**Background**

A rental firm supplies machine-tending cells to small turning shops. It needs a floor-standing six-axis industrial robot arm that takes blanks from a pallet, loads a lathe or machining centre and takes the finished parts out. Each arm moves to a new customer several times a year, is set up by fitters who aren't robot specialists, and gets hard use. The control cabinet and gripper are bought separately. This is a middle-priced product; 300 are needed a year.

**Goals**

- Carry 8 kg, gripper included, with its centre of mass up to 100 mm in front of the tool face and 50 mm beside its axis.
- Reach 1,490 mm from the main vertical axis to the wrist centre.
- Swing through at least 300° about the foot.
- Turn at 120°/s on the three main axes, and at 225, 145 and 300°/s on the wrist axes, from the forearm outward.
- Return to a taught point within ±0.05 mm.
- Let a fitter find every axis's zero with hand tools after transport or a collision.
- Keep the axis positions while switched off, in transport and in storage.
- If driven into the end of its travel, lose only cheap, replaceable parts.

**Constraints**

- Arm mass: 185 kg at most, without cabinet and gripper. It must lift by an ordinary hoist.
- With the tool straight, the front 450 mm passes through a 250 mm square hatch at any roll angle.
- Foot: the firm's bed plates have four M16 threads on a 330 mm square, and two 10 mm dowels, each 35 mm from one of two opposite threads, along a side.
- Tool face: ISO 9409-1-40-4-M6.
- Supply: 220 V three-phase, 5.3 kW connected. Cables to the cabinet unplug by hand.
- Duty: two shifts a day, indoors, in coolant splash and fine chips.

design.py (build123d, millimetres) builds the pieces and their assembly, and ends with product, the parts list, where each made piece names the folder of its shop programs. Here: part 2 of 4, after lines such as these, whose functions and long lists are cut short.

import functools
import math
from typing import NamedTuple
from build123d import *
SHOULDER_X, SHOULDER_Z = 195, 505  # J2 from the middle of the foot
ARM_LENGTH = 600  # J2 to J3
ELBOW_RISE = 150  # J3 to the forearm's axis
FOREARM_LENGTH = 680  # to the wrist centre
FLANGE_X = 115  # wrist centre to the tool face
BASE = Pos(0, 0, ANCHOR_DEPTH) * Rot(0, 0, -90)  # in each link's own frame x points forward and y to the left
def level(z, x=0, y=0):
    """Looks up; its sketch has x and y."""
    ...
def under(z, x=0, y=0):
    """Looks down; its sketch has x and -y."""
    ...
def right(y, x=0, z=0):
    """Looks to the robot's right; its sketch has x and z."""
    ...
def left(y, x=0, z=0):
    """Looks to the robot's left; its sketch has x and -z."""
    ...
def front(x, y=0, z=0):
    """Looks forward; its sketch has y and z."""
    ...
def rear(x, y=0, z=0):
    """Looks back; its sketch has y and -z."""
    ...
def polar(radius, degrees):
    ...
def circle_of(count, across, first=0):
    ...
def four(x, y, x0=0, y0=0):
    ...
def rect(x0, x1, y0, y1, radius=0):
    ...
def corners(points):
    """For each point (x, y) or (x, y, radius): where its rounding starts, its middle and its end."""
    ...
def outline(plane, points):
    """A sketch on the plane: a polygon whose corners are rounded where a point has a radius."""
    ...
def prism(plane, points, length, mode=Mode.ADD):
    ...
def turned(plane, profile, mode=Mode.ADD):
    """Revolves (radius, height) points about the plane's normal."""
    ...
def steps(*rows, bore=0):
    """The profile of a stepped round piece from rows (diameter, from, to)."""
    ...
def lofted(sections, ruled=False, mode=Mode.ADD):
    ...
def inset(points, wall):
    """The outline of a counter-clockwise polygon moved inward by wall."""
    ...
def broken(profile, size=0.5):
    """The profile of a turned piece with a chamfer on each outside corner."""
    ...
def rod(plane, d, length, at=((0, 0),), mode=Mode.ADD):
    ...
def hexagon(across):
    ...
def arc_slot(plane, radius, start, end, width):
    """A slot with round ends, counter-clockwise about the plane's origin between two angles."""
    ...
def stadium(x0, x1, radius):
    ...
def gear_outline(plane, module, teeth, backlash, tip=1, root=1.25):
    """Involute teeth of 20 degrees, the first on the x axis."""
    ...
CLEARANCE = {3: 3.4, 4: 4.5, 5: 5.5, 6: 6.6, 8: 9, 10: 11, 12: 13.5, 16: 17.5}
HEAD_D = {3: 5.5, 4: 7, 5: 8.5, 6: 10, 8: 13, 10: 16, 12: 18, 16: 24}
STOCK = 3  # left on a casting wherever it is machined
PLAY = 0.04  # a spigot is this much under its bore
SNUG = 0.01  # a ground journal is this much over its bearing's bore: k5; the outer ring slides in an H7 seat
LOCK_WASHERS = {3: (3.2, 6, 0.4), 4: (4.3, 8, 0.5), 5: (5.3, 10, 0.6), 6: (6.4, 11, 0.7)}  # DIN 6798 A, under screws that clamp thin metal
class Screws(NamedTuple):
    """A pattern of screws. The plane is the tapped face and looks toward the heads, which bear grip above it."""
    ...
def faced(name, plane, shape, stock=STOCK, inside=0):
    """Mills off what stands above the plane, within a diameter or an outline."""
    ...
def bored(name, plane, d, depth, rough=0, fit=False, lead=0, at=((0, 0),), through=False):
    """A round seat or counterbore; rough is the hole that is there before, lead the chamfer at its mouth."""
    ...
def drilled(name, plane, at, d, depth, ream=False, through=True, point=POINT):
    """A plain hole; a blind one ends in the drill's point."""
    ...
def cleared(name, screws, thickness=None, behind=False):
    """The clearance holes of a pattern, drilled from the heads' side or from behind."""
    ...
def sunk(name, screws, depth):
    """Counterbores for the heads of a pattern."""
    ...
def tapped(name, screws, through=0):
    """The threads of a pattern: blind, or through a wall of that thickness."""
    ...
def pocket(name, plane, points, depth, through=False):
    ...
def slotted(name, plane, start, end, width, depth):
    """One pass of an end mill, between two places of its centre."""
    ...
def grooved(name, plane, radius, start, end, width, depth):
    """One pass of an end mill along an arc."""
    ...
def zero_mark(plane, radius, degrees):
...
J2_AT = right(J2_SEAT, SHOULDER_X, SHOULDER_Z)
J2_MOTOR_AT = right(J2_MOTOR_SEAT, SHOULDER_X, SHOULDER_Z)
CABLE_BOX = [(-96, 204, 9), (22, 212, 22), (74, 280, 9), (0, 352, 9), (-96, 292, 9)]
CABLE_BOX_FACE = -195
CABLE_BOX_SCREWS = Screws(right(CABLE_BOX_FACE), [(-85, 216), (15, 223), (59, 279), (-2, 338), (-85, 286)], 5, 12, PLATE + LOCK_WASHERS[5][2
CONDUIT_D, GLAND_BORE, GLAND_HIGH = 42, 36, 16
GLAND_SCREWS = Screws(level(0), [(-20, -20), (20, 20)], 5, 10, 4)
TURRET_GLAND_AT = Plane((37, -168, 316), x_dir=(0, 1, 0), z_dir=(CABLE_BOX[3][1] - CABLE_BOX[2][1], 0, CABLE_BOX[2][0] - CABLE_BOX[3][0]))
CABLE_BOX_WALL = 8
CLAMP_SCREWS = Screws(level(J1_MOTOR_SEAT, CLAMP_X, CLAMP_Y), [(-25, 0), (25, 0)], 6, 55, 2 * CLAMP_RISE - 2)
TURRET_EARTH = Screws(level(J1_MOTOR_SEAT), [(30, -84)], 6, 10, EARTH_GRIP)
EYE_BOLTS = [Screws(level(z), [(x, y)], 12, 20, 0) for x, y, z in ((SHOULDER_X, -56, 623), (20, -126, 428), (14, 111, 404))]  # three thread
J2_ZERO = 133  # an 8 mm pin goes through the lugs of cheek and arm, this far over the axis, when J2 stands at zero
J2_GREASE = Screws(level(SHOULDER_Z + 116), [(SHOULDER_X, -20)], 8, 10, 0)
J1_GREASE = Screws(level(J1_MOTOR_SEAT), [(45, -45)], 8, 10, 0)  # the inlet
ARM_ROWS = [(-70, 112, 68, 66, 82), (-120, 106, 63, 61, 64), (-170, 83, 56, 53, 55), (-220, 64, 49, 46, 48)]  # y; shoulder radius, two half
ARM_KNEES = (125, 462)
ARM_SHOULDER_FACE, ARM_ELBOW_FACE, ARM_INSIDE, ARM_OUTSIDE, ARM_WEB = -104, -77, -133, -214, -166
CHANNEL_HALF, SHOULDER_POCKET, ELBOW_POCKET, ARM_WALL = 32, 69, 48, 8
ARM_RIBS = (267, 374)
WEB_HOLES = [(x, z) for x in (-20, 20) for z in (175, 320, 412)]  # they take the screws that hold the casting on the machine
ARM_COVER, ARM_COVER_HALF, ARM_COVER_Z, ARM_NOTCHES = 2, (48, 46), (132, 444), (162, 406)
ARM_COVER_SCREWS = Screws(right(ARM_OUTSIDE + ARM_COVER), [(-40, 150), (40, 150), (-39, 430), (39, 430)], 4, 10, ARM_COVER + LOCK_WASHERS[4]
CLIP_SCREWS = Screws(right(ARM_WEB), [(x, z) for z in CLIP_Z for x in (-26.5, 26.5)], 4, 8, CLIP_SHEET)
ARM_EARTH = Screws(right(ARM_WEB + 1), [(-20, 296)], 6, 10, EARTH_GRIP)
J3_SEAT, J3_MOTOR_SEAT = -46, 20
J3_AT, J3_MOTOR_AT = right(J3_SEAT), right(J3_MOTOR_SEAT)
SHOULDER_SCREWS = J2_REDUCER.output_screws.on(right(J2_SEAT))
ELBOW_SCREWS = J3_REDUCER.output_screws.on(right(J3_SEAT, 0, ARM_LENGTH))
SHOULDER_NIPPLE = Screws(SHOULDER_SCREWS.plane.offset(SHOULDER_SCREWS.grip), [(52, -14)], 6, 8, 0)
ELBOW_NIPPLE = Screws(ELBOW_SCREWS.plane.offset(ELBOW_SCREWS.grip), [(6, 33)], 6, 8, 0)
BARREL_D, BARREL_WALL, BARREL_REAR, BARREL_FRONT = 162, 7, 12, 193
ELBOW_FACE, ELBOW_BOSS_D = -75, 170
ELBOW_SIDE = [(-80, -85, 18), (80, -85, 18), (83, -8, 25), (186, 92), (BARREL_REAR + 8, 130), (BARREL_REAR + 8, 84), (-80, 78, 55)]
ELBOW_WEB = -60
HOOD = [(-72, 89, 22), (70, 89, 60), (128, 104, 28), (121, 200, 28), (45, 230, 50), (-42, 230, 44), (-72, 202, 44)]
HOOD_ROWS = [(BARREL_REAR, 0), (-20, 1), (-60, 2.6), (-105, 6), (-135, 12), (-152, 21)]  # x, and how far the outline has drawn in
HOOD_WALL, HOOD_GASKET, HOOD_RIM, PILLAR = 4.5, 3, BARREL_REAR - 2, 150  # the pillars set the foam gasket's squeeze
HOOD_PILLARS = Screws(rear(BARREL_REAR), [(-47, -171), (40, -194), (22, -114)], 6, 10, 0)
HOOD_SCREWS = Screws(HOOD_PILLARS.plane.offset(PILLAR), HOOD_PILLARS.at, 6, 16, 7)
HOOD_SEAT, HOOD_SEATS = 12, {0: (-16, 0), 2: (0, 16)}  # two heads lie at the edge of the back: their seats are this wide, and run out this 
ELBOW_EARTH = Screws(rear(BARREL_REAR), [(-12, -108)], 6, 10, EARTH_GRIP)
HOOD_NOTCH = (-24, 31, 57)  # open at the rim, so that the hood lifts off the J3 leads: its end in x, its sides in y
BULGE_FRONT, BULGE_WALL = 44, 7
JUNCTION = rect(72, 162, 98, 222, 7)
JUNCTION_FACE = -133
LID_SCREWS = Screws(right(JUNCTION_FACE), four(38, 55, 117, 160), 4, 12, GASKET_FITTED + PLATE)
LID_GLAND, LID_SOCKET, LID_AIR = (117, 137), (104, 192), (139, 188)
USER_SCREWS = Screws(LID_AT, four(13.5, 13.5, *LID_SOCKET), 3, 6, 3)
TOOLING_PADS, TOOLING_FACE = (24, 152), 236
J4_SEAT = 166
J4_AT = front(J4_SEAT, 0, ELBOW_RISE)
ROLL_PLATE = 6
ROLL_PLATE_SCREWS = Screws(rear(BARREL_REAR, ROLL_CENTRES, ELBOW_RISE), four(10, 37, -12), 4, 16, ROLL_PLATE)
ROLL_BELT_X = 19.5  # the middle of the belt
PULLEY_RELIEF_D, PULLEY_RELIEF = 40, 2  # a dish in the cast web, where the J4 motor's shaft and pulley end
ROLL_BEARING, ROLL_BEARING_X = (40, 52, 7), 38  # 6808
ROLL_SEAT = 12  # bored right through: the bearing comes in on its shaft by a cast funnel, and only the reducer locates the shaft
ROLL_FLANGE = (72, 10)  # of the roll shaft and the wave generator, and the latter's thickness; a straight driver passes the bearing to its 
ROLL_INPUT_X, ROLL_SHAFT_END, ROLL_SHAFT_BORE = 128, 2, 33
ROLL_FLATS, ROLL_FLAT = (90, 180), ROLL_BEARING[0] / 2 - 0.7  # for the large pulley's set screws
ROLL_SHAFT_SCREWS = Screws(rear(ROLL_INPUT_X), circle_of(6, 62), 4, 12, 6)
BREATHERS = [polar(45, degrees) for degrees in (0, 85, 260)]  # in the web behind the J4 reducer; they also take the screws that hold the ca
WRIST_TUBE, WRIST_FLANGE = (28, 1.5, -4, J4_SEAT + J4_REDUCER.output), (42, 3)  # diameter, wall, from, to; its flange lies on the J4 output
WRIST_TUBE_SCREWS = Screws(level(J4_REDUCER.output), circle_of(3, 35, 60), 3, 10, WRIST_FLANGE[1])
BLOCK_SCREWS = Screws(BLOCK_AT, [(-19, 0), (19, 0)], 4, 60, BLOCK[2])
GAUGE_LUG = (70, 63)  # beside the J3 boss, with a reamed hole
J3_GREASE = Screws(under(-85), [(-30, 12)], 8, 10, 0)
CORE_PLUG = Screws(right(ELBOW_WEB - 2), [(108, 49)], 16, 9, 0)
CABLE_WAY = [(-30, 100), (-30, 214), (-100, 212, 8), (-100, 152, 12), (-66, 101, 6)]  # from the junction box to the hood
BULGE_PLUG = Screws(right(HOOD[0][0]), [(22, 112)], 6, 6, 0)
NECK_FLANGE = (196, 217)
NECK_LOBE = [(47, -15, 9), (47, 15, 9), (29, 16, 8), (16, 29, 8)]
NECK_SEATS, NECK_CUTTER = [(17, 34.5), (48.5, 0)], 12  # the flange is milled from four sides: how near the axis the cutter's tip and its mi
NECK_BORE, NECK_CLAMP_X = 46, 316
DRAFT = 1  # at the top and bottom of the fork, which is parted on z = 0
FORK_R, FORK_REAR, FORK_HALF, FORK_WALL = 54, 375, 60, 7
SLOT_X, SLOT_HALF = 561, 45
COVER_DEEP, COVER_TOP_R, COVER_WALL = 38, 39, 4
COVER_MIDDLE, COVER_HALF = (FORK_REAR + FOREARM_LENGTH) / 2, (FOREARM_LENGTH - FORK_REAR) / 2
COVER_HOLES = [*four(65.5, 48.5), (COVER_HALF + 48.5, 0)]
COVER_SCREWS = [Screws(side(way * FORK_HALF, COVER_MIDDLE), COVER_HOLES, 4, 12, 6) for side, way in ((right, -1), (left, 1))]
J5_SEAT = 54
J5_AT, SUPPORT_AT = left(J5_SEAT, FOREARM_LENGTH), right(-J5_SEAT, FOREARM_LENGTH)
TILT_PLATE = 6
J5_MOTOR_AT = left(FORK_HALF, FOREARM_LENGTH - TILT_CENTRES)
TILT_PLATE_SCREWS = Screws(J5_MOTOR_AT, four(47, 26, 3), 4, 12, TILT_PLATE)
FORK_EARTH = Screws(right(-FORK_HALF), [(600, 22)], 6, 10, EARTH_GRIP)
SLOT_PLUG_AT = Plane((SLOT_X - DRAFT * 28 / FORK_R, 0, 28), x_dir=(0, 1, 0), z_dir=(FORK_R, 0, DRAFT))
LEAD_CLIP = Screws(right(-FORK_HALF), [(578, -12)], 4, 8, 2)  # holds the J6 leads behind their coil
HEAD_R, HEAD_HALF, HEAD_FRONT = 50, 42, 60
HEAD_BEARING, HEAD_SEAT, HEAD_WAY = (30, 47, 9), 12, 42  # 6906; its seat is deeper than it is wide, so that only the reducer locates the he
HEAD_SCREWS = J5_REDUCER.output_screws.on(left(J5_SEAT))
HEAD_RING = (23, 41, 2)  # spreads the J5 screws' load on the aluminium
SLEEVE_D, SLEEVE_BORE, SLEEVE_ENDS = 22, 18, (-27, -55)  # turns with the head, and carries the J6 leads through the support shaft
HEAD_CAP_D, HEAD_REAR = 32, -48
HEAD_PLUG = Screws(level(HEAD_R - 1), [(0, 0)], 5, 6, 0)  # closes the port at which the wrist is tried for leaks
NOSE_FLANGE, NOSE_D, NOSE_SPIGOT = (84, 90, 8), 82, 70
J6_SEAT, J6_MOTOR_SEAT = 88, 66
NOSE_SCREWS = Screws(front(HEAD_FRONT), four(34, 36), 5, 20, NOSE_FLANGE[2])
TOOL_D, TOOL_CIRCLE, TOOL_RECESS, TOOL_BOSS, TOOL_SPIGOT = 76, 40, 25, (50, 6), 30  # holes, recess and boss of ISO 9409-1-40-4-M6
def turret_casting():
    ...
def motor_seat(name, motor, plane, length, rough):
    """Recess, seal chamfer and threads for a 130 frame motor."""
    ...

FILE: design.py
def make_turret():
    with BuildPart() as turret:
        add(turret_casting())
        drilled("drains", level(TUB_FLOOR), TUB_DRAINS, 9, 15)
        faced("J1 reducer face", under(J1_SEAT), 242, inside=170)
        bored("J1 reducer pilot", under(J1_SEAT), J1_REDUCER.pilot_d, J1_PILOT_DEEP, J1_REDUCER.pilot_d - 2 * STOCK, fit=True, lead=1)
        tapped("J1 reducer screws", J1_REDUCER.case_screws.on(J1_AT))
        faced("J1 motor face", J1_MOTOR_AT.reverse(), rect(-68, 68, -68, 68, 26))
        faced("seal face", level(J1_MOTOR_SEAT), 86)
        for x, y in J1_GREASE.at:
            faced("J1 plug face", level(J1_MOTOR_SEAT, x, y), 24)
        faced("earth face", level(J1_MOTOR_SEAT, *TURRET_EARTH.at[0]), 24)
        tapped("earth screw", TURRET_EARTH)
        motor_seat("J1", MID_MOTOR, J1_MOTOR_AT, 25, 60)
        bored("tube seal", level(J1_MOTOR_SEAT), TUBE_SEAL[1], TUBE_SEAL[2], 48, fit=True, lead=1)
        bored("tube bearing", level(J1_MOTOR_SEAT - TUBE_SEAL[2]), TUBE_BEARING[1], J1_MOTOR_SEAT - TUBE_SEAL[2] - TUBE_BEARING_Z, 48, fit=True, lead=0.5)
        bored("tube clearance", level(TUBE_BEARING_Z), 54, 3, 48, through=True)
        tapped("J1 grease plug", J1_GREASE, 21)
        tapped("harness clamp", CLAMP_SCREWS)
        tapped("conduit fitting", GLAND_SCREWS.on(TURRET_GLAND_AT), CABLE_BOX_WALL)
        drilled("J1 zero pin", level(TUB_FLOOR - 1), [J1_ZERO], 5, 14, ream=True)
        for eye in EYE_BOLTS:
            tapped("eye bolts", eye)
        cheek = right(CHEEK_FACE, SHOULDER_X, SHOULDER_Z)
        faced("cheek", cheek, CHEEK_D + 4, inside=200)
        faced("zero lug", cheek, rect(-34, 34, 100, 150, 11))
        drilled("J2 zero pin", cheek, [(0, J2_ZERO)], 8, 18, ream=True)
        bored("J2 reducer face", J2_AT.offset(STOCK), J2_REDUCER.flange_d + 4, STOCK, 154)
        bored("J2 reducer pilot", J2_AT, J2_REDUCER.pilot_d, 24, 154, fit=True, lead=1, through=True)
        tapped("J2 reducer screws", J2_REDUCER.case_screws.on(J2_AT))
        faced("cable box", right(CABLE_BOX_FACE), rect(-100, 78, 202.5, 356, 11))
        tapped("cable box cover", CABLE_BOX_SCREWS)
        faced("J2 motor face", J2_MOTOR_AT.reverse(), 218)
        motor_seat("J2", BIG_MOTOR, J2_MOTOR_AT, 25, 68)
        tapped("J2 grease plug", J2_GREASE, 24)
    return turret.part


def bone(y, low, low_half, high_half, high):
    """The lower arm from the side: two hubs, drawn in to a waist."""

    def tangent(z, radius, point, way):
        to = Vector(point) - Vector(0, z)
        return Vector(0, z) + Vector(polar(radius, math.degrees(math.atan2(to.Y, to.X) + way * math.acos(radius / to.length))))

    knees = (low_half, ARM_KNEES[0]), (high_half, ARM_KNEES[1])
    start, end = tangent(0, low, knees[0], -1), tangent(ARM_LENGTH, high, knees[1], 1)
    flank = list(corners([(start.X, start.Y), (*knees[0], 140), (*knees[1], 200), (end.X, end.Y)]))
    edges = [Edge.make_three_point_arc((-start.X, start.Y), (0, -low), start), Edge.make_three_point_arc(end, (0, ARM_LENGTH + high), (-end.X, end.Y))]
    for way in (1, -1):
        side = [[(way * p.X, p.Y) for p in corner] for corner in flank]
        edges += [Edge.make_three_point_arc(*corner) for corner in side[1:3]] + [Edge.make_line(a[-1], b[0]) for a, b in zip(side, side[1:])]
    return Face(Wire(edges)).moved(right(y).location)


def arm_casting():
    side = front(-130)
    low_floor, high_floor = SHOULDER_NIPPLE.plane.origin.Y - STOCK, ELBOW_NIPPLE.plane.origin.Y - STOCK
    with BuildPart() as channel:
        loft([bone(-100, SHOULDER_POCKET - 1, CHANNEL_HALF - 3, CHANNEL_HALF - 3, ELBOW_POCKET), bone(-220, SHOULDER_POCKET + 3, CHANNEL_HALF + 1, CHANNEL_HALF + 1, ELBOW_POCKET + 4)])
        prism(side, [(low_floor, -90), (low_floor, 76, 8), (ARM_WEB, 135, 40), (ARM_WEB, 450, 60), (-126, 540, 4), (high_floor, 546), (high_floor, 670), (-230, 670), (-230, -90)], 260, Mode.INTERSECT)
    with BuildPart() as hollow:
        web = ARM_WEB + ARM_WALL
        loft([bone(-70, 80, 56, 54, 56), bone(-170, 70, 45, 42, 44)])
        prism(side, [(-60, 100), (-60, 520), (-112, 520), (web, 446, 50), (web, 138, 30), (-142, 100)], 260, Mode.INTERSECT)
        for z in ARM_RIBS:
            prism(level(z - 4), rect(-70, 70, -180, -60), 8, Mode.SUBTRACT)
    with BuildPart() as arm:
        loft([bone(*row) for row in ARM_ROWS])
        prism(side, [(-60, -130), (-60, 700), (-119, 700), (-143, 555, 300), (ARM_OUTSIDE, 470, 70), (ARM_OUTSIDE, 105, 70), (-166, 25, 150), (-160, -130)], 260, Mode.INTERSECT)
        fillet([edge for face in arm.faces() if face.geom_type in (GeomType.PLANE, GeomType.CYLINDER) and face.center().Y < -100 for edge in face.edges() if edge.geom_type != GeomType.LINE], 4)
        shoulder, elbow = ARM_SHOULDER_FACE + STOCK, ARM_ELBOW_FACE + STOCK
        prism(side, [(shoulder, -130), (shoulder, 106), (ARM_INSIDE, 146, 30), (ARM_INSIDE, 430, 90), (elbow, 522), (elbow, 700), (-50, 700), (-50, -130)], 260, Mode.SUBTRACT)
        add([channel.part, hollow.part], mode=Mode.SUBTRACT)
        prism(right(ARM_SHOULDER_FACE - 3), rect(-34, 34, 96, 146, 5), 26)  # lug for setting J2 to zero
        prism(right(-130), rect(-30, 30, 96, 112), 10)
        for screws, reducer in ((SHOULDER_SCREWS, J2_REDUCER), (ELBOW_SCREWS, J3_REDUCER)):
            rod(screws.plane.offset(-STOCK - 16), reducer.output_d - 2 * STOCK, 16, mode=Mode.SUBTRACT)
    return arm.part


def make_lower_arm():
    with BuildPart() as arm:
        add(arm_casting())
        drilled("web holes", right(ARM_WEB), WEB_HOLES, 6.6, ARM_WALL)
        for name, face, z, across, stop, screws, seat, nipple in (("shoulder", ARM_SHOULDER_FACE, 0, 246, J2_STOP, SHOULDER_SCREWS, SHOULDER_POCKET, SHOULDER_NIPPLE), ("elbow", ARM_ELBOW_FACE, ARM_LENGTH, 216, J3_STOP, ELBOW_SCREWS, ELBOW_POCKET, ELBOW_NIPPLE)):
            reducer, (low, high), room = stop.reducer, stop.buffers(), stop.degrees((stop.groove - stop.buffer[0]) / 2 - 0.1)
            faced(f"{name} hub", left(face, 0, z), across + 24)
            bored(f"{name} spigot seat", left(face, 0, z), reducer.output_d, face - screws.plane.origin.Y, fit=True, lead=1)
            bored(f"{name} port seal", screws.plane.reverse(), PORT_SEAL[0] + 2 * PORT_SEAL[1], PORT_SEAL[2], at=[(u, -v) for u, v in nipple.at])
            dowelled(screws.plane.reverse(), [(u, -v) for u, v in reducer.dowels], reducer.dowel)
            grooved(f"{name} stop groove", left(face, 0, z), stop.radius, room - high[1], -low[0] - room, stop.groove, stop.deep)
            faced(f"{name} screw seat", nipple.plane, 2 * seat - 4)
            cleared(f"{name} screws", screws)
            tapped(f"{name} grease plug", nipple, screws.grip)
        drilled("J2 zero pin", left(ARM_SHOULDER_FACE - 3), [(0, -J2_ZERO)], 8, 12, ream=True, through=False)
        zero_mark(left(ARM_ELBOW_FACE, 0, ARM_LENGTH), 78, 180)
        tapped("conduit clips", CLIP_SCREWS, ARM_WALL)
        x, z = ARM_EARTH.at[0]
        slotted("earth face", right(ARM_WEB), (x, z), (x, z - 16), 16, 1)
        tapped("earth screw", ARM_EARTH, ARM_WALL - 1)
        faced("cover seat", ARM_COVER_SCREWS.plane, rect(-66, 66, ARM_COVER_Z[0] - 0.5, ARM_COVER_Z[1] + 0.5, 11), ARM_COVER)
        tapped("cover screws", ARM_COVER_SCREWS)
    return arm.part


def elbow_casting():
    axis, barrel = front(0, 0, ELBOW_RISE), BARREL_D / 2
    back, motor = BARREL_REAR - STOCK, J3_MOTOR_SEAT + STOCK
    with BuildPart() as elbow:
        lofted([(right(motor), inset(ELBOW_SIDE, 0.5)), (right(0), ELBOW_SIDE), (right(ELBOW_WEB), inset(ELBOW_SIDE, 1.5))], ruled=True)
        fillet(elbow.faces().sort_by(Axis.Y)[0].edges(), 5)
        turned(right(0), [(0, 0), (ELBOW_BOSS_D / 2 - 2, 0), (ELBOW_BOSS_D / 2 - 3.5, -ELBOW_FACE + STOCK), (0, -ELBOW_FACE + STOCK)])
        turned(axis, [(0, 20), (barrel - 2, 20), (barrel - 2, 160, 30), (barrel, 176, 10), (barrel, BARREL_FRONT + STOCK), (0, BARREL_FRONT + STOCK)])
        with BuildPart(mode=Mode.PRIVATE) as bulge:
            prism(front(back), HOOD, BULGE_FRONT + 5 - back)
            prism(level(80), [(back, -80), (BULGE_FRONT + 1, -80), (BULGE_FRONT + 2.7, 0), (BULGE_FRONT, 130), (back, 130)], 160, Mode.INTERSECT)
            fillet([edge for edge in bulge.edges() if edge.bounding_box().min.X > BULGE_FRONT - 1 and edge.bounding_box().size.Y > 1], 5)
        add(bulge.part)
        lofted([(front(BULGE_FRONT - 8), [(-62, 190, 10), (62, 190, 10), (42, 228.7, 20), (0, 229.7), (-42, 228.7, 20)]), (front(172), [(-60, 190, 10), (60, 190, 10), (38, 228.8, 20), (0, 229.7), (-38, 228.8, 20)])])  # flat top
        lofted([(right(-30), inset(JUNCTION, -2.5)), (right(JUNCTION_FACE - STOCK), JUNCTION)])
        lofted([(front(32), [(y + 2 * (y < -30), *rest) for y, *rest in CABLE_WAY]), (front(BULGE_FRONT), CABLE_WAY), (front(80), CABLE_WAY)], ruled=True)
        for x in TOOLING_PADS:
            lofted([(right(y), rect(x - 10 + by, x + 10 - by, 220, TOOLING_FACE + STOCK - by)) for y, by in ((36, 0.8), (0, 0), (-36, 0.8))], ruled=True)
        turned(right(ELBOW_WEB, *CORE_PLUG.at[0]), [(0, -2), (15, -2), (14, 2), (0, 2)])
        lug = lambda by: [(-22, -24 + by), (11 - by, -10 + by, 8), (11 - by, 10 - by, 8), (-22, 24 - by)]
        lofted([(Plane((GAUGE_LUG[0], y, GAUGE_LUG[1]), x_dir=(GAUGE_LUG[0], 0, GAUGE_LUG[1]), z_dir=(0, -1, 0)), lug(by)) for y, by in ((ELBOW_WEB + 4, 0), (ELBOW_FACE + 1, 0.6))])
        # what the cores leave open
        inside = barrel - 2 - BARREL_WALL
        web = BULGE_FRONT - BULGE_WALL
        with BuildPart(mode=Mode.PRIVATE) as recess:
            prism(front(0), inset(HOOD, BULGE_WALL), web)
            turned(front(web, ROLL_CENTRES, ELBOW_RISE), [(0, 0), (PULLEY_RELIEF_D / 2 + PULLEY_RELIEF, 0), (PULLEY_RELIEF_D / 2, PULLEY_RELIEF, 3), (0, PULLEY_RELIEF)])
            turned(axis, [(0, ROLL_BEARING_X - STOCK), (33, ROLL_BEARING_X - STOCK), (35, web), (0, web)], Mode.SUBTRACT)
            for screws in (HOOD_PILLARS, ELBOW_EARTH, BLOCK_SCREWS):
                rod(screws.plane.offset(BARREL_REAR - web), 14, web, screws.at, Mode.SUBTRACT)
            for way in (1, -1):
                prism(front(0, ROLL_CENTRES, ELBOW_RISE + 48 * way), rect(-30, 10, -18, 18, 7), web, Mode.SUBTRACT)
        add(recess.part, mode=Mode.SUBTRACT)
        mouth = ROLL_BEARING_X + ROLL_SEAT
        turned(axis, [(0, 0), (23, 0), (23, mouth - 5), (28, mouth), (33, mouth, 3), (38, BULGE_FRONT, 3), (inside, BULGE_FRONT, 6), (inside, 140, 5), (56, 146), (56, J4_SEAT + STOCK), (69, J4_SEAT + STOCK), (69, 200), (0, 200)], Mode.SUBTRACT)
        prism(front(0), rect(-64, -37, 112, 160, 12), 80, Mode.SUBTRACT)
        prism(front(42), [(-40, 108), (-40, 204), *inset(CABLE_WAY, 7)[2:]], 48, Mode.SUBTRACT)
        prism(right(-40), inset(JUNCTION, 6), 100, Mode.SUBTRACT)
        rod(right(-112), 13.6, 24, LID_SCREWS.at)
        prism(right(J3_MOTOR_SEAT - 8), [(72, 40, 6), (90, 14, 6), (150, 74, 4), (150, 100, 4), (40, 100, 4), (40, 74, 6)], J3_MOTOR_SEAT - 8 - ELBOW_WEB - 8, Mode.SUBTRACT)
        turned(right(0), [(0, -2), (68, -2, 6), (68, 27, 5), (53.5, 27), (53.5, -J3_SEAT + STOCK), (66, -J3_SEAT + STOCK), (66, 90), (0, 90)], Mode.SUBTRACT)
    return elbow.part


def make_elbow_housing():
    with BuildPart() as elbow:
        add(elbow_casting())
        drilled("breathers", rear(BULGE_FRONT - BULGE_WALL, 0, ELBOW_RISE), BREATHERS, 6.6, BULGE_WALL)
        faced("J3 boss", right(ELBOW_FACE), ELBOW_BOSS_D - 4, inside=124)
        bored("J3 reducer room", right(ELBOW_FACE), J3_REDUCER.flange_d + 2, J3_SEAT - ELBOW_FACE - STOCK, 132, lead=1)
        bored("J3 reducer face", J3_AT.offset(STOCK), J3_REDUCER.flange_d + 2, STOCK, 107)
        bored("J3 reducer pilot", J3_AT, J3_REDUCER.pilot_d, 19, 107, fit=True, lead=1, through=True)
        tapped("J3 reducer screws", J3_REDUCER.case_screws.on(J3_AT))
        zero_mark(right(ELBOW_FACE), ELBOW_BOSS_D / 2 - 4, 180)
        drilled("gauge hole", right(ELBOW_FACE + 1), [GAUGE_LUG], 6, 8, ream=True, through=False)
        faced("junction box", right(JUNCTION_FACE), rect(68, 166, 94, 226))
        tapped("lid screws", LID_SCREWS)
        tapped("core plug", CORE_PLUG, 10)
        faced("J3 motor face", J3_MOTOR_AT.reverse(), rect(-92, 92, -67, 97, 11))
        bored("J3 gear way", J3_MOTOR_AT.reverse(), 68, J3_MOTOR_SEAT - 2, through=True)
        motor_seat("J3", MID_MOTOR, J3_MOTOR_AT, 25, 68)
        faced("barrel mouth", front(BARREL_FRONT, 0, ELBOW_RISE), BARREL_D + 4, inside=130)
        bored("J4 reducer room", front(BARREL_FRONT, 0, ELBOW_RISE), J4_REDUCER.flange_d + 2, BARREL_FRONT - J4_SEAT - STOCK, 138, lead=1)
        bored("J4 reducer face", J4_AT.offset(STOCK), J4_REDUCER.flange_d + 2, STOCK, 112)
        bored("J4 reducer pilot", J4_AT, J4_REDUCER.pilot_d, 22, 112, fit=True, lead=1, through=True)
        tapped("J4 reducer screws", J4_REDUCER.case_screws.on(J4_AT))
        zero_mark(front(BARREL_FRONT, 0, ELBOW_RISE), BARREL_D / 2, 90)
        faced("hood face", rear(BARREL_REAR), rect(-84, 140, -242, -87, 11))
        bored("bearing face", rear(ROLL_BEARING_X - STOCK, 0, ELBOW_RISE), 62, STOCK, 46)
        bored("shaft bearing", rear(ROLL_BEARING_X, 0, ELBOW_RISE), ROLL_BEARING[1], ROLL_SEAT, 46, fit=True, lead=0.5, through=True)
        tapped("hood pillars", HOOD_PILLARS)
        tapped("earth screw", ELBOW_EARTH)
        tapped("motor plate screws", ROLL_PLATE_SCREWS)
        tapped("distribution box", BLOCK_SCREWS)
        tapped("bulge plug", BULGE_PLUG, BULGE_WALL + 1)
        tapped("J3 grease plug", J3_GREASE, 28)
        for x in TOOLING_PADS:
            faced("tooling pads", level(TOOLING_FACE, x), rect(-12, 12, -38, 38))
        tapped("tooling pads", Screws(level(TOOLING_FACE), [(x, y) for x in TOOLING_PADS for y in (-25, 25)], 6, 6, 0))
    return elbow.part


def hood_casting():
    rows = [(HOOD_RIM + STOCK, 0), *HOOD_ROWS[1:]]
    with BuildPart() as hood:
        lofted([(front(x), inset(HOOD, by)) for x, by in rows])
        fillet(hood.faces().sort_by(Axis.X)[0].edges(), 6)
        with BuildPart(mode=Mode.PRIVATE) as room:
            lofted([(front(x + HOOD_WALL * (x == rows[-1][0]) + (x > 0)), inset(HOOD, by + HOOD_WALL)) for x, by in rows[:-1]] + [(front(rows[-1][0] + HOOD_WALL), inset(HOOD, rows[-1][1] + 2))])
            for y, z in HOOD_SCREWS.at:
                turned(rear(BARREL_REAR - PILLAR, y, -z), [(0, -2), (10, -2, 2), (11, 20), (0, 20)], Mode.SUBTRACT)
        add(room.part, mode=Mode.SUBTRACT)
    return hood.part


def make_hood():
    with BuildPart() as hood:
        add(hood_casting())
        faced("rim", front(HOOD_RIM), rect(-76, 132, 85, 234))
        bored("pillar seats", front(BARREL_REAR - PILLAR + 2), 14, 2, at=[(y, -z) for y, z in HOOD_SCREWS.at])
        deep = HOOD_SCREWS.plane.origin.X - HOOD_SCREWS.grip - HOOD_ROWS[-1][0]
        for k, (u, v) in enumerate(HOOD_SCREWS.at):
            if k in HOOD_SEATS:
                slotted("screw seats", rear(HOOD_ROWS[-1][0]), (u + HOOD_SEATS[k][0], v + HOOD_SEATS[k][1]), (u, v), HOOD_SEAT, deep)
            else:
                sunk("screws", HOOD_SCREWS._replace(at=[(u, v)]), deep)
        cleared("screws", HOOD_SCREWS)
        end, near, far = HOOD_NOTCH
        pocket("notch", front(HOOD_RIM), rect(near, far, HOOD[0][1] - 7, HOOD[0][1] + 13, 6.5), HOOD_RIM - end)
    return hood.part


def forearm_casting():
    """Parted on z = 0, with draft on the flange, the sides and the slot."""
    neck = [(*tuple(Vector(y, z).rotate(Axis.Z, 90 * k))[:2], r) for k in range(4) for y, z, r in NECK_LOBE]
    neck = [corner for k, (y, z, r) in enumerate(neck) for corner in [(y, z, r), (y * 1.01, 0, 0)][: 1 + (k % 8 == 0)]]
    side, rim, (back, face) = FORK_HALF + STOCK, BARREL_D / 2, NECK_FLANGE
    with BuildPart() as flange:
        rod(front(back - 6), BARREL_D, face - back + 12)
        prism(right(rim), [(back - 2, rim), (back - 3.5, 0), (back - 2, -rim), (face + 2, -rim), (face + 3.5, 0), (face + 2, rim)], BARREL_D, Mode.INTERSECT)
    with BuildPart() as fork:
        prism(right(side), stadium(FORK_REAR, FOREARM_LENGTH, FORK_R), 2 * side)
        prism(front(0), [(side, 0), (side - DRAFT, FORK_R), (DRAFT - side, FORK_R), (-side, 0), (DRAFT - side, -FORK_R), (side - DRAFT, -FORK_R)], 800, Mode.INTERSECT)
        prism(front(face - 1), neck, FORK_REAR - face)
        add(flange.part)
        lofted([(level(z), rect(SLOT_X - by, 800, -SLOT_HALF - by, SLOT_HALF + by, 6 + by)) for z, by in ((-2 * FORK_R, 2 * DRAFT), (0, 0), (2 * FORK_R, 2 * DRAFT))], ruled=True, mode=Mode.SUBTRACT)
        # what the cores leave open
        inside, room = FORK_R - FORK_WALL, SLOT_X - FORK_WALL
        wall = lambda half: [(room - DRAFT * half / FORK_R, -half, 8), (room, 0), (room - DRAFT * half / FORK_R, half, 8)]
        rod(front(180), NECK_BORE, FORK_REAR - 180, mode=Mode.SUBTRACT)
        prism(right(48), [(FORK_REAR - 42, -inside, 42), *wall(inside), (FORK_REAR - 42, inside, 42)], 96, Mode.SUBTRACT)
        prism(right(0), [(FORK_REAR - 38, -41, 38), *wall(41), (FORK_REAR - 38, 41, 38)], 70, Mode.SUBTRACT)
        prism(left(0), [(FORK_REAR - 38, -41, 38), (452, -41, 8), (452, 41, 8), (FORK_REAR - 38, 41, 38)], 70, Mode.SUBTRACT)
        prism(J5_MOTOR_AT.offset(-20), rect(-38, 35, -34, 34, 8), 30, Mode.SUBTRACT)
        rod(right(70, FOREARM_LENGTH), J5_REDUCER.pilot_d - 2 * STOCK, 140, mode=Mode.SUBTRACT)
    return fork.part

def make_forearm():
    with BuildPart() as fork:
        add(forearm_casting())
        screws, rim = J4_REDUCER.output_screws.on(front(J4_SEAT)), BARREL_D / 2
        faced("neck flange", rear(NECK_FLANGE[0]), BARREL_D + 4, STOCK + 1, inside=40)
        bored("J4 spigot seat", rear(NECK_FLANGE[0]), J4_REDUCER.output_d, screws.plane.origin.X - NECK_FLANGE[0], NECK_BORE, fit=True, lead=1)
        cleared("J4 screws", screws._replace(grip=screws.grip - NECK_WASHER[2] + 3.5), behind=True)
        dowelled(rear(screws.plane.origin.X), J4_REDUCER.dowels, J4_REDUCER.dowel)
        zero_mark(rear(NECK_FLANGE[0]), rim, 270)
        for name, cover, seat in (("right", COVER_SCREWS[0], SUPPORT_AT), ("left", COVER_SCREWS[1], J5_AT)):
            faced(f"{name} side", cover.plane, rect(-COVER_HALF - FORK_R - 2, COVER_HALF + FORK_R + 2, -FORK_R - 2, FORK_R + 2))
            bored(f"{name} flange room", seat.offset(FORK_HALF - J5_SEAT), J5_REDUCER.flange_d + 0.6, FORK_HALF - J5_SEAT, 66)
            bored(f"{name} pivot seat", seat, J5_REDUCER.pilot_d, J5_SEAT - SLOT_HALF, 66, fit=True, lead=0.5, through=True)
            tapped(f"{name} pivot screws", J5_REDUCER.case_screws.on(seat), J5_SEAT - SLOT_HALF)
            tapped(f"{name} cover screws", cover)
        tapped("motor plate screws", TILT_PLATE_SCREWS)
        tapped("earth screw", FORK_EARTH)
        tapped("lead clip", LEAD_CLIP)
        x = NECK_FLANGE[1] + NECK_CUTTER / 2
        for look in (right, left, level, under):  # the seats of the J4 screws' washers
            plane = look(rim if look in (left, level) else -rim)
            (low, near), (high, _) = NECK_SEATS
            top = math.ceil(math.sqrt(rim**2 - (near - NECK_CUTTER / 2) ** 2))
            slotted("flange face", plane, (x, -rim), (x, rim), NECK_CUTTER, rim - high)
            for way in (1, -1):
                slotted("screw seats", plane.offset(high - rim), (x, way * (top + NECK_CUTTER)), (x, way * near), NECK_CUTTER, high - low)
        zero_mark(level(FORK_R, FOREARM_LENGTH, SLOT_HALF + 5), 4, 270)
        drilled("core plug", SLOT_PLUG_AT, [(0, 0)], 20, FORK_WALL)
    return fork.part


def cover_casting():
    """Its sealing face is z = 0, its nose toward +x."""
    shape = lambda radius: stadium(-COVER_HALF, COVER_HALF, radius)
    with BuildPart() as cover:
        lofted([(level(-2), shape(FORK_R)), (level(5), shape(FORK_R - 0.3)), (level(COVER_DEEP), shape(COVER_TOP_R))], ruled=True)
        fillet(cover.faces().sort_by(Axis.Z)[-1].edges(), 4)
        with BuildPart(mode=Mode.PRIVATE) as room:
            lofted([(level(-3), shape(FORK_R - 5)), (level(4), shape(FORK_R - 5.3)), (level(COVER_DEEP - COVER_WALL), shape(COVER_TOP_R - 2.5))], ruled=True)
            fillet(room.faces().sort_by(Axis.Z)[-1].edges(), 3)
            for x, y in COVER_HOLES:
                turned(level(0, x, y), [(0, -4), (7.5, -4), (8.7, COVER_DEEP), (0, COVER_DEEP)], Mode.SUBTRACT)
        add(room.part, mode=Mode.SUBTRACT)
    return cover.part


def make_fork_cover():
    screws = COVER_SCREWS[0]._replace(plane=level(-GASKET_FITTED))
    with BuildPart() as cover:
        add(cover_casting())
        faced("sealing face", under(0), rect(-COVER_HALF - FORK_R - 2, COVER_HALF + FORK_R + 2, -FORK_R - 2, FORK_R + 2), 2)
        drilled("screws", under(0), COVER_HOLES, CLEARANCE[4], screws.grip)
        for x, y in COVER_HOLES:  # a notch for each head, open to the outside
            notch = Plane((x, y, screws.grip - GASKET_FITTED + 23), x_dir=(0, y, 0) if y else (1, 0, 0), z_dir=(0, 0, 1))
            pocket("screw notches", notch, rect(-4.3, 12, -4.3, 4.3, 4.2), 23)
    return cover.part


def head_casting():
    half = HEAD_HALF + STOCK
    with BuildPart() as head:
        turned(right(0), [(0, -half), (HEAD_R - 1, -half), (HEAD_R, 0), (HEAD_R - 1, half), (0, half)])
        side = lambda by: [(10, -45 + by), (HEAD_FRONT + STOCK - by, -45 + by), (HEAD_FRONT + STOCK - by, 45 - by), (10, 45 - by)]
        lofted([(right(half), side(1)), (right(0), side(0)), (right(-half), side(1))], ruled=True)
        turned(rear(0), [(0, 30), (21, 30), (20, 2 - HEAD_REAR), (0, 2 - HEAD_REAR)])
        # what the core leaves open
        prism(right(25), [(-39, -22, 6), (-20, -38, 24), (50, -38, 8), (50, 38, 8), (-20, 38, 24), (-39, 22, 6)], 52, Mode.SUBTRACT)
        rod(front(49), 58, 30, mode=Mode.SUBTRACT)
        rod(rear(0), HEAD_CAP_D - 6, 60, mode=Mode.SUBTRACT)
        rod(right(0), 38, 60, mode=Mode.SUBTRACT)
    return head.part


def make_wrist_head():
    with BuildPart() as head:
        add(head_casting())
        faced("left side", left(HEAD_HALF), rect(-54, 66, -54, 54))
        bored("J5 spigot seat", left(HEAD_HALF), J5_REDUCER.output_d, HEAD_HALF - HEAD_SCREWS.plane.origin.Y, fit=True, lead=0.5)
        cleared("J5 screws", HEAD_SCREWS, behind=True)
        dowelled(left(HEAD_SCREWS.plane.origin.Y), [(u, -v) for u, v in J5_REDUCER.dowels], J5_REDUCER.dowel)
        faced("right side", right(-HEAD_HALF), rect(-54, 66, -54, 54))
        bored("bearing", right(-HEAD_HALF), HEAD_BEARING[1], HEAD_SEAT, 38, fit=True, lead=0.5)
        bored("sleeve seat", right(HEAD_SEAT - HEAD_HALF), HEAD_WAY, 3, 38, fit=True, through=True)
        bored("screw seat", HEAD_SCREWS.plane.offset(HEAD_SCREWS.grip + 2), HEAD_RING[1] + 0.6, 2 + HEAD_RING[2])
        faced("front face", front(HEAD_FRONT), rect(-48, 48, -48, 48), 4)
        bored("nose seat", front(HEAD_FRONT), NOSE_SPIGOT, 3.5, 58, fit=True, lead=0.5)
        tapped("nose screws", NOSE_SCREWS)
        faced("cap face", rear(HEAD_REAR), 60, 2)
        bored("cap seat", rear(HEAD_REAR), HEAD_CAP_D, -HEAD_REAR - 39, HEAD_CAP_D - 6, through=True)
        bored("plug seat", level(HEAD_R), 10, 1)
        tapped("test plug", HEAD_PLUG, 11)
        zero_mark(level(HEAD_R, 0, HEAD_HALF - 3), 3, 90)
    return head.part


# ================================================================ Turned pieces
def pulley_radius(belt, teeth):
    return round(teeth * belt.pitch / math.tau - belt.line, 2)


def pulley_profile(belt, teeth, hub, bore):
    across = 2 * pulley_radius(belt, teeth)
    return broken(steps((hub, 0, PULLEY_HUB), (round(across + 5), PULLEY_HUB, PULLEY_TOP), (across, PULLEY_TOP, PULLEY_TOP + belt.face), bore=bore), 0.3)


def stop_profile(stop):
    return broken(steps((stop.outside, 0, stop.high), bore=stop.bore))


PINION_PROFILE = broken(steps((PINION_HUB, 0, PINION_LENGTH - PINION_FACE), (MODULE * (PINION_TEETH + 2), PINION_LENGTH - PINION_FACE, PINION_LENGTH), bore=BIG_MOTOR.shaft))
WHEEL_PROFILE = broken(steps((MODULE * (WHEEL_TEETH + 2), 0, WHEEL_FACE), bore=WHEEL_BORE))
TUBE_PROFILE = broken(steps((TUBE_SEAT + TUBE_PRESS, TUBE_LOW, TUBE_SHOULDER), (TUBE_D, TUBE_SHOULDER, TUBE_BEARING_Z), (TUBE_SEAT + SNUG, TUBE_BEARING_Z, TUBE_HIGH), bore=TUBE_BORE))
ROLL_SHAFT_PROFILE = broken(steps((ROLL_BEARING[0] + SNUG, ROLL_SHAFT_END, ROLL_BEARING_X + ROLL_BEARING[2]), (43, ROLL_BEARING_X + ROLL_BEARING[2], ROLL_INPUT_X - ROLL_SHAFT_SCREWS.grip), (ROLL_FLANGE[0], ROLL_INPUT_X - ROLL_SHAFT_SCREWS.grip, ROLL_INPUT_X), (38 - PLAY, ROLL_INPUT_X, ROLL_INPUT_X + 3), bore=ROLL_SHAFT_BORE), 0.4)
ROLL_PULLEY_PROFILE = pulley_profile(ROLL_BELT, ROLL_PULLEY, 28, ROLL_MOTOR.shaft)
TILT_PULLEY_PROFILE = pulley_profile(TILT_BELT, TILT_PULLEY, 28, TILT_MOTOR.shaft)
LARGE_PULLEY_PROFILE = pulley_profile(ROLL_BELT, LARGE_PULLEY, 52, ROLL_BEARING[0] + 0.05)
SPACER_PROFILE = broken(steps((44, ROLL_BELT_X + ROLL_BELT.face / 2, ROLL_BEARING_X), bore=ROLL_BEARING[0] + 0.1), 0.3)
JOURNAL = J5_SEAT - HEAD_HALF
SUPPORT_PROFILE = broken(steps((HEAD_BEARING[0] + SNUG, -JOURNAL - HEAD_BEARING[2], -JOURNAL), (34, -JOURNAL, SLOT_HALF - J5_SEAT), (J5_REDUCER.pilot_d - PLAY, SLOT_HALF - J5_SEAT, 0), (J5_REDUCER.flange_d, 0, J5_REDUCER.flange), bore=SLEEVE_D + 1.5))
JACKING = Screws(level(J5_REDUCER.flange), circle_of(2, 80), 4, 6, 0)  # two threads that push the support shaft out again
SLEEVE_LENGTH = SLEEVE_ENDS[0] - SLEEVE_ENDS[1]
SLEEVE_PROFILE = [(SLEEVE_BORE / 2 + 2, 0), (HEAD_WAY / 2 - 0.5, 0), (HEAD_WAY / 2 + 0.05, 0.5), (HEAD_WAY / 2 + 0.05, 3), (SLEEVE_D / 2, 3), (SLEEVE_D / 2, SLEEVE_LENGTH), (SLEEVE_BORE / 2 + 1, SLEEVE_LENGTH), (SLEEVE_BORE / 2, SLEEVE_LENGTH - 3), (SLEEVE_BORE / 2, 3)]
NOSE_BACK, NOSE_WALL, NOSE_BLANK = HEAD_FRONT - 3, J6_MOTOR_SEAT + 6, 118
SEAL_RIM, SEAL_FLOOR = TOOL_MOTOR.pilot / 2 + 2, J6_MOTOR_SEAT + TOOL_MOTOR_SEAL[2]
NOSE_PROFILE = broken(
    [(28, NOSE_BACK), *steps((NOSE_SPIGOT - 0.1, NOSE_BACK, HEAD_FRONT), (NOSE_BLANK, HEAD_FRONT, HEAD_FRONT + NOSE_FLANGE[2]), (NOSE_D, HEAD_FRONT + NOSE_FLANGE[2], J6_SEAT))[1:-1]]
    + [(J6_REDUCER.pilot_d / 2, J6_SEAT), (J6_REDUCER.pilot_d / 2, NOSE_WALL), (TOOL_MOTOR.pilot / 2, NOSE_WALL), (TOOL_MOTOR.pilot / 2, SEAL_FLOOR), (SEAL_RIM, SEAL_FLOOR), (SEAL_RIM, J6_MOTOR_SEAT), (28, J6_MOTOR_SEAT)],
    0.4,
)
TOOL_BACK, TOOL_SHOULDER = J6_SEAT + J6_REDUCER.output, FLANGE_X - TOOL_BOSS[1]
TOOL_PROFILE = broken([(5, TOOL_BACK - 3), *steps((TOOL_SPIGOT - PLAY, TOOL_BACK - 3, TOOL_BACK), (TOOL_D, TOOL_BACK, TOOL_SHOULDER), (TOOL_BOSS[0] - 0.02, TOOL_SHOULDER, FLANGE_X))[1:-1], (TOOL_RECESS / 2, FLANGE_X), (TOOL_RECESS / 2, FLANGE_X - 6), (5, FLANGE_X - 6)])
WRIST_TUBE_PROFILE = broken(steps((WRIST_TUBE[0], *WRIST_TUBE[2:]), (WRIST_FLANGE[0], WRIST_TUBE[3], WRIST_TUBE[3] + WRIST_FLANGE[1]), bore=WRIST_TUBE[0] - 2 * WRIST_TUBE[1]))
KEY_TOP = {6: 2.8, 5: 2.3, 3: 1.4}  # DIN 6885: how far the hub's keyway reaches past the bore


def keyway(motor, z, length):
    prism(level(z), rect(0, motor.shaft / 2 + KEY_TOP[motor.key], -motor.key / 2, motor.key / 2), length, Mode.SUBTRACT)


def make_input_gear():
    with BuildPart() as gear:
        turned(level(0), PINION_PROFILE)
        extrude(gear_outline(level(0), MODULE, PINION_TEETH, BACKLASH, tip=1.02), PINION_LENGTH, dir=(0, 0, 1), mode=Mode.INTERSECT)
        keyway(BIG_MOTOR, 0, PINION_LENGTH)
    return gear.part


def make_centre_gear():
    with BuildPart() as gear:
        turned(level(0), WHEEL_PROFILE)
        cleared("screws", WHEEL_SCREWS)
        drilled("lightening holes", level(WHEEL_FACE), circle_of(6, 110, 30), 22, WHEEL_FACE)
        extrude(gear_outline(level(0), MODULE, WHEEL_TEETH, BACKLASH, tip=1.02), WHEEL_FACE, dir=(0, 0, 1), mode=Mode.INTERSECT)
    return gear.part


def make_cable_tube():
    with BuildPart() as tube:
        turned(level(0), TUBE_PROFILE)
    return tube.part


def stop_ring(stop):
    """Turned as a tall ring, and milled down all round but for its lug."""
    screws = stop.reducer.case_screws
    with BuildPart() as ring:
        turned(level(0), stop_profile(stop))
        grooved("ring", level(stop.high), stop.radius, stop.lug + 22.5, stop.lug + 337.5, LUG_CUTTER, stop.high - stop.thick)
        drilled("screws", level(stop.high), screws.at, CLEARANCE[screws.d], stop.high)
    return ring.part


def make_shoulder_stop():
    return stop_ring(J2_STOP)


def make_elbow_stop():
    return stop_ring(J3_STOP)


def make_lead_sleeve():
    with BuildPart() as sleeve:
        turned(level(0), SLEEVE_PROFILE)
    return sleeve.part


def make_roll_shaft():
    with BuildPart() as shaft:
        turned(level(0), ROLL_SHAFT_PROFILE)
        drilled("screws", level(ROLL_INPUT_X), ROLL_SHAFT_SCREWS.at, CLEARANCE[4], ROLL_SHAFT_SCREWS.grip)
        for degrees in ROLL_FLATS:
            start, end = (tuple(Vector(ROLL_FLAT + 6, y).rotate(Axis.Z, degrees))[:2] for y in (-10, 10))
            slotted("flats", under(ROLL_SHAFT_END), (start[0], -start[1]), (end[0], -end[1]), 12, PULLEY_HUB + 1)
    return shaft.part


def make_roll_spacer():
    """Holds the roll bearing against its shoulder."""
    with BuildPart() as spacer:
        turned(level(0), SPACER_PROFILE)
    return spacer.part


def set_screw_plane(radius, degrees):
    return Plane((*polar(radius, degrees), PULLEY_HUB / 2), x_dir=(0, 0, 1), z_dir=(*polar(1, degrees), 0))


def groove_mouth(belt, teeth):
    """Where the radius at a groove's mouth runs out on the pulley's rim."""
    side = belt.groove / 2 + belt.tip
    return round(math.sqrt(pulley_radius(belt, teeth) ** 2 - side**2) + 0.01, 2), side


def belt_grooves(belt, teeth):
    root, half, (mouth, side) = pulley_radius(belt, teeth) - belt.groove_depth, belt.groove / 2, groove_mouth(belt, teeth)
    flank = [(mouth + 2, side), (mouth, side), (mouth, half, belt.tip), (root, half, half)]
    groove = Solid.extrude(outline(level(PULLEY_TOP), flank + [(x, -y, *r) for x, y, *r in reversed(flank)]), (0, 0, belt.face))
    with PolarLocations(0, teeth):
        add(groove, mode=Mode.SUBTRACT)


def keyed_pulley(profile, belt, teeth):
    with BuildPart() as pulley:
        turned(level(0), profile)
        belt_grooves(belt, teeth)
        keyway(ROLL_MOTOR, 0, PULLEY_TOP + belt.face)
        tapped("set screw", Screws(set_screw_plane(14, 90), [(0, 0)], 4, 6, 0), 8)
    return pulley.part


def make_roll_pulley():
    return keyed_pulley(ROLL_PULLEY_PROFILE, ROLL_BELT, ROLL_PULLEY)


def make_small_pulley():
    return keyed_pulley(TILT_PULLEY_PROFILE, TILT_BELT, TILT_PULLEY)


def make_large_pulley():
    with BuildPart() as pulley:
        turned(level(0), LARGE_PULLEY_PROFILE)
        belt_grooves(ROLL_BELT, LARGE_PULLEY)
        for degrees in ROLL_FLATS:
            tapped("set screw", Screws(set_screw_plane(26, degrees), [(0, 0)], 4, 6, 0), 7)
    return pulley.part


def make_support_shaft():
    with BuildPart() as shaft:
        turned(level(0), SUPPORT_PROFILE)
        cleared("screws", J5_REDUCER.case_screws)
        tapped("jacking threads", JACKING, J5_REDUCER.flange)
    return shaft.part


def make_nose_housing():
    """Along z, the J6 axis."""
    with BuildPart() as nose:
        turned(level(0), NOSE_PROFILE)
        prism(level(NOSE_BACK), rect(-NOSE_FLANGE[0] / 2, NOSE_FLANGE[0] / 2, -NOSE_FLANGE[1] / 2, NOSE_FLANGE[1] / 2), J6_SEAT - NOSE_BACK, Mode.INTERSECT)
        cleared("head screws", NOSE_SCREWS._replace(plane=level(HEAD_FRONT)))
        tapped("reducer screws", J6_REDUCER.case_screws.on(level(J6_SEAT)))
        slotted("zero mark", level(J6_SEAT), (0, NOSE_D / 2 + 4), (0, NOSE_D / 2 - 1), 3, 2)
        tapped("motor screws", TOOL_MOTOR.screws(level(J6_MOTOR_SEAT), 10), NOSE_WALL - J6_MOTOR_SEAT)
    return nose.part


def make_tool_flange():
    """Along z, the J6 axis."""
    screws = J6_REDUCER.output_screws.on(level(J6_SEAT))
    with BuildPart() as flange:
        turned(level(0), TOOL_PROFILE)
        sunk("screws", screws, FLANGE_X - TOOL_BACK - screws.grip)
        cleared("screws", screws)
        tapped("tool", Screws(level(FLANGE_X), circle_of(4, TOOL_CIRCLE, 45), 6, 10, 0), FLANGE_X - TOOL_BACK)
        drilled("tool's dowel", level(FLANGE_X), [(TOOL_CIRCLE / 2, 0)], 6, FLANGE_X - TOOL_BACK, ream=True)
        zero_mark(level(TOOL_SHOULDER), TOOL_D / 2, 90)
        dowelled(under(TOOL_BACK), J6_REDUCER.dowels, J6_REDUCER.dowel)
    return flange.part


def make_wrist_tube():
    with BuildPart() as tube:
        turned(level(0), WRIST_TUBE_PROFILE)
        cleared("screws", WRIST_TUBE_SCREWS.on(level(J4_SEAT)))
    return tube.part


# ================================================================ Sheet pieces: flat on z = 0
def make_connector_box():
    """Its floor lies against the base; x runs across the robot."""
    wide, high, t, r = BOX_WIDE / 2, BOX_HIGH / 2, BOX_SHEET, BOX_BEND
    with BuildPart() as box:
        lip = [(high, 0, r + t), (high, BOX_DEEP, r + t), (high - BOX_LIP, BOX_DEEP), (high - BOX_LIP, BOX_DEEP - t), (high - t, BOX_DEEP - t, r), (high - t, t, r)]
        reach = wide - t - BOX_SEAM  # the flaps meet corner to corner
        prism(front(-reach), lip + [(-p[0], *p[1:]) for p in reversed(lip)], 2 * reach)
        for way in (1, -1):
            prism(level(0), rect(way * (wide - r - t), way * wide, -high, high), r + t + 1, Mode.SUBTRACT)
        side = [(wide, 0, r + t), (wide, BOX_DEEP), (wide - t, BOX_DEEP), (wide - t, t, r)]
        prism(right(high - r - t), side + [(-p[0], *p[1:]) for p in reversed(side)], BOX_HIGH - 2 * (r + t))
        for way in (1, -1):
            prism(level(r + t + 1), rect(way * (wide - t), way * wide, BOX_SEAM + t - high, high - t - BOX_SEAM), BOX_DEEP - r - t - 1)
        rod(level(0), GROMMET_HOLE, t, [BOX_GROMMET], Mode.SUBTRACT)
        rod(level(0), CLEARANCE[6], t, BOX_SCREWS.at + EARTH_SCREW.at, Mode.SUBTRACT)
        prism(level(BOX_DEEP - t), rect(*LIP_NOTCH[:2], -LIP_NOTCH[2], LIP_NOTCH[2], 1), t, Mode.SUBTRACT)
        rod(level(BOX_DEEP - t), CLINCH_HOLE, t, PLATE_SCREWS.at, Mode.SUBTRACT)
    return box.part


def make_connector_plate():
    with BuildPart() as plate:
        prism(level(0), rect(-BOX_WIDE / 2, BOX_WIDE / 2, -BOX_HIGH / 2, BOX_HIGH / 2, 3), BOX_PLATE)
        for x, y in SOCKETS:
            prism(level(0, x, y), rect(-SOCKET_CUTOUT[0] / 2, SOCKET_CUTOUT[0] / 2, -SOCKET_CUTOUT[1] / 2, SOCKET_CUTOUT[1] / 2, 2), BOX_PLATE, Mode.SUBTRACT)
        rod(level(0), CLEARANCE[4], BOX_PLATE, PLATE_SCREWS.at, Mode.SUBTRACT)
        tapped("sockets", SOCKET_SCREWS._replace(plane=level(BOX_PLATE)), BOX_PLATE)
        rod(level(0), AIR_THREAD + 0.5, BOX_PLATE, [AIR_INLET], Mode.SUBTRACT)
        drilled("standoffs", level(BOX_PLATE), four(BOARD_HOLES[0] / 2, BOARD_HOLES[1] / 2, BOARD_MIDDLE), STANDOFF_D, BOX_PLATE)
    return plate.part


def make_turret_cover():
    with BuildPart() as cover:
        prism(level(0), CABLE_BOX, PLATE)
        rod(level(0), CLEARANCE[5], PLATE, CABLE_BOX_SCREWS.at, Mode.SUBTRACT)
    return cover.part


def make_arm_cover():
    (low, high), (low_notch, high_notch), half = ARM_COVER_Z, ARM_NOTCHES, ARM_COVER_HALF
    with BuildPart() as cover:
        side = [(21, low_notch, 20), (28, low, 1), (half[0], low, 4), (half[1], high, 4), (28, high, 1), (21, high_notch, 20)]
        prism(level(0), side + [(-x, z, r) for x, z, r in reversed(side)], ARM_COVER)
        rod(level(0), CLEARANCE[4], ARM_COVER, ARM_COVER_SCREWS.at, Mode.SUBTRACT)
    return cover.part


def make_junction_lid():
    with BuildPart() as lid:
        prism(level(0), JUNCTION, PLATE)
        rod(level(0), CLEARANCE[4], PLATE, LID_SCREWS.at, Mode.SUBTRACT)
        rod(level(0), GLAND_BORE, PLATE, [LID_GLAND], Mode.SUBTRACT)
        tapped("conduit fitting", GLAND_SCREWS.on(level(PLATE, *LID_GLAND)), PLATE)
        rod(level(0), 23, PLATE, [LID_SOCKET], Mode.SUBTRACT)
        tapped("tool socket", USER_SCREWS._replace(plane=level(PLATE)), PLATE)
        rod(level(0), AIR_THREAD + 0.5, PLATE, [LID_AIR], Mode.SUBTRACT)
    return lid.part


def motor_plate(motor, shape, thickness, slots):
    """Carries a 60 frame motor on its underside; it slides along x to tension the belt."""
    with BuildPart() as plate:
        prism(level(0), shape, thickness)
        rod(level(0), motor.pilot + 0.4, thickness, mode=Mode.SUBTRACT)
        for x, y in slots:
            prism(level(0, x, y), stadium(-1.5, 1.5, CLEARANCE[4] / 2), thickness, Mode.SUBTRACT)
        tapped("motor", motor.screws(level(0), 12), thickness)
    return plate.part


def make_roll_motor_plate():
    return motor_plate(ROLL_MOTOR, [(-33, -45, 4), (8, -45, 6), (32, -28, 6), (32, 28, 6), (8, 45, 6), (-33, 45, 4)], ROLL_PLATE, ROLL_PLATE_SCREWS.at)


def make_tilt_motor_plate():
    return motor_plate(TILT_MOTOR, rect(-53, 59, -34, 34, 5), TILT_PLATE, TILT_PLATE_SCREWS.at)


def make_end_washer():
    with BuildPart() as washer:
        turned(level(0), steps((END_WASHER_D, 0, END_WASHER), bore=CLEARANCE[6]))
    return washer.part


def make_cover_gasket():
    with BuildPart() as gasket:
        edge = stadium(-COVER_HALF, COVER_HALF, FORK_R - 0.3)
        prism(level(0), edge, GASKET)
        prism(level(0), stadium(-COVER_HALF, COVER_HALF, FORK_R - 5.5), GASKET, Mode.SUBTRACT)
        rod(level(0), 14, GASKET, COVER_HOLES)
        prism(level(0), edge, GASKET, Mode.INTERSECT)
        rod(level(0), GASKET_WASHER[1], GASKET, COVER_HOLES, Mode.SUBTRACT)
    return gasket.part


def make_plate_gasket():
    with BuildPart() as gasket:
        prism(level(0), rect(-BOX_WIDE / 2, BOX_WIDE / 2, -BOX_HIGH / 2, BOX_HIGH / 2, 3), GASKET)
        prism(level(0), rect(6 - BOX_WIDE / 2, BOX_WIDE / 2 - 6, -LIP_NOTCH[2], LIP_NOTCH[2], 3), GASKET, Mode.SUBTRACT)
        rod(level(0), 14, GASKET, PLATE_SCREWS.at)
        rod(level(0), GASKET_WASHER[1], GASKET, PLATE_SCREWS.at, Mode.SUBTRACT)
    return gasket.part


def make_lid_gasket():
    with BuildPart() as gasket:
        prism(level(0), JUNCTION, GASKET)
        prism(level(0), inset(JUNCTION, 6), GASKET, Mode.SUBTRACT)
        rod(level(0), 13.6, GASKET, LID_SCREWS.at)
        rod(level(0), GASKET_WASHER[1], GASKET, LID_SCREWS.at, Mode.SUBTRACT)
    return gasket.part


def stop_buffer(stop):
    """It starts on the x axis, and is bonded with elastic polyurethane glue. A crash upsets it: it has room to swell in its groove, and is then renewed."""
    width, thick, long = stop.buffer
    with BuildPart() as buffer:
        extrude(arc_slot(level(0), stop.radius, 0, long, width), thick, dir=(0, 0, 1))
    return buffer.part


def make_shoulder_buffer():
    return stop_buffer(J2_STOP)


def make_elbow_buffer():
    return stop_buffer(J3_STOP)


def make_clamp_ring():
    bore, outside, thick = HEAD_RING
    with BuildPart() as ring:
        turned(level(0), steps((outside, 0, thick), bore=bore))
        rod(level(0), CLEARANCE[HEAD_SCREWS.d] - 0.2, thick, HEAD_SCREWS.at, Mode.SUBTRACT)
    return ring.part


def make_hood_gasket():
    with BuildPart() as gasket:
        prism(level(0), HOOD, HOOD_GASKET)
        prism(level(0), inset(HOOD, HOOD_WALL), HOOD_GASKET, Mode.SUBTRACT)
    return gasket.part


def make_battery_board():
    with BuildPart() as board:
        prism(level(0), rect(-BOARD_SIZE[0] / 2, BOARD_SIZE[0] / 2, -BOARD_SIZE[1] / 2, BOARD_SIZE[1] / 2, 2), BOARD_THICK)
        rod(level(0), 3.2, BOARD_THICK, BOARD_SCREWS.at, Mode.SUBTRACT)
        for x, y in CELLS:
            rod(level(0, x, y), 2.64, BOARD_THICK, HOLDER_PEGS, Mode.SUBTRACT)
    return board.part


# ================================================================ Bought pieces
@functools.cache
def make_screw(d, length, button=False):
    """ISO 4762, or ISO 7380 with a button head."""
    head, high = (0.95 * d, 0.55 * d) if button else (HEAD_D[d] / 2, d)
    top = [(head, 0.15 * high), (0.8 * head, 0.66 * high, d), (0.42 * head, high)] if button else [(head, 0.9 * high), (0.9 * head, high)]
    with BuildPart() as screw:
        turned(level(0), [(0, -length), (d / 2 - 0.4, -length), (d / 2, 0.4 - length), (d / 2, 0), (head, 0), *top, (0, high)])
        prism(level(0.45 * high), hexagon((0.6 if button else 0.8) * d), high, Mode.SUBTRACT)
    return screw.part


def screwed(screws, frame=BASE, button=False):
    return [place * make_screw(screws.d, screws.length, button) for place in screws.places(frame)]


def locked(d, places):
    """A serrated lock washer under each head or lug."""
    return [place * Pos(0, 0, -LOCK_WASHERS[d][2]) * make_ring(*LOCK_WASHERS[d]) for place in places]


def make_core_plug():
    with BuildPart() as plug:
        turned(level(0), broken(steps((CORE_PLUG.d, -CORE_PLUG.length, 0), (24, 0, 3))))
        prism(level(-4), hexagon(8), 7, Mode.SUBTRACT)
    return plug.part


@functools.cache
def make_set_screw(d=4, length=6):
    with BuildPart() as screw:
        turned(level(0), [(0, -length), (0.4 * d, -length), (d / 2, 0.1 * d - length), (d / 2, 0), (0, 0)])
        prism(level(-d / 2), hexagon(d / 2), d / 2, Mode.SUBTRACT)
    return screw.part


@functools.cache
def make_dowel(d, length):
    with BuildPart() as dowel:
        turned(level(0), broken(steps((d, 0, length)), min(0.1 * d, 1)))
    return dowel.part
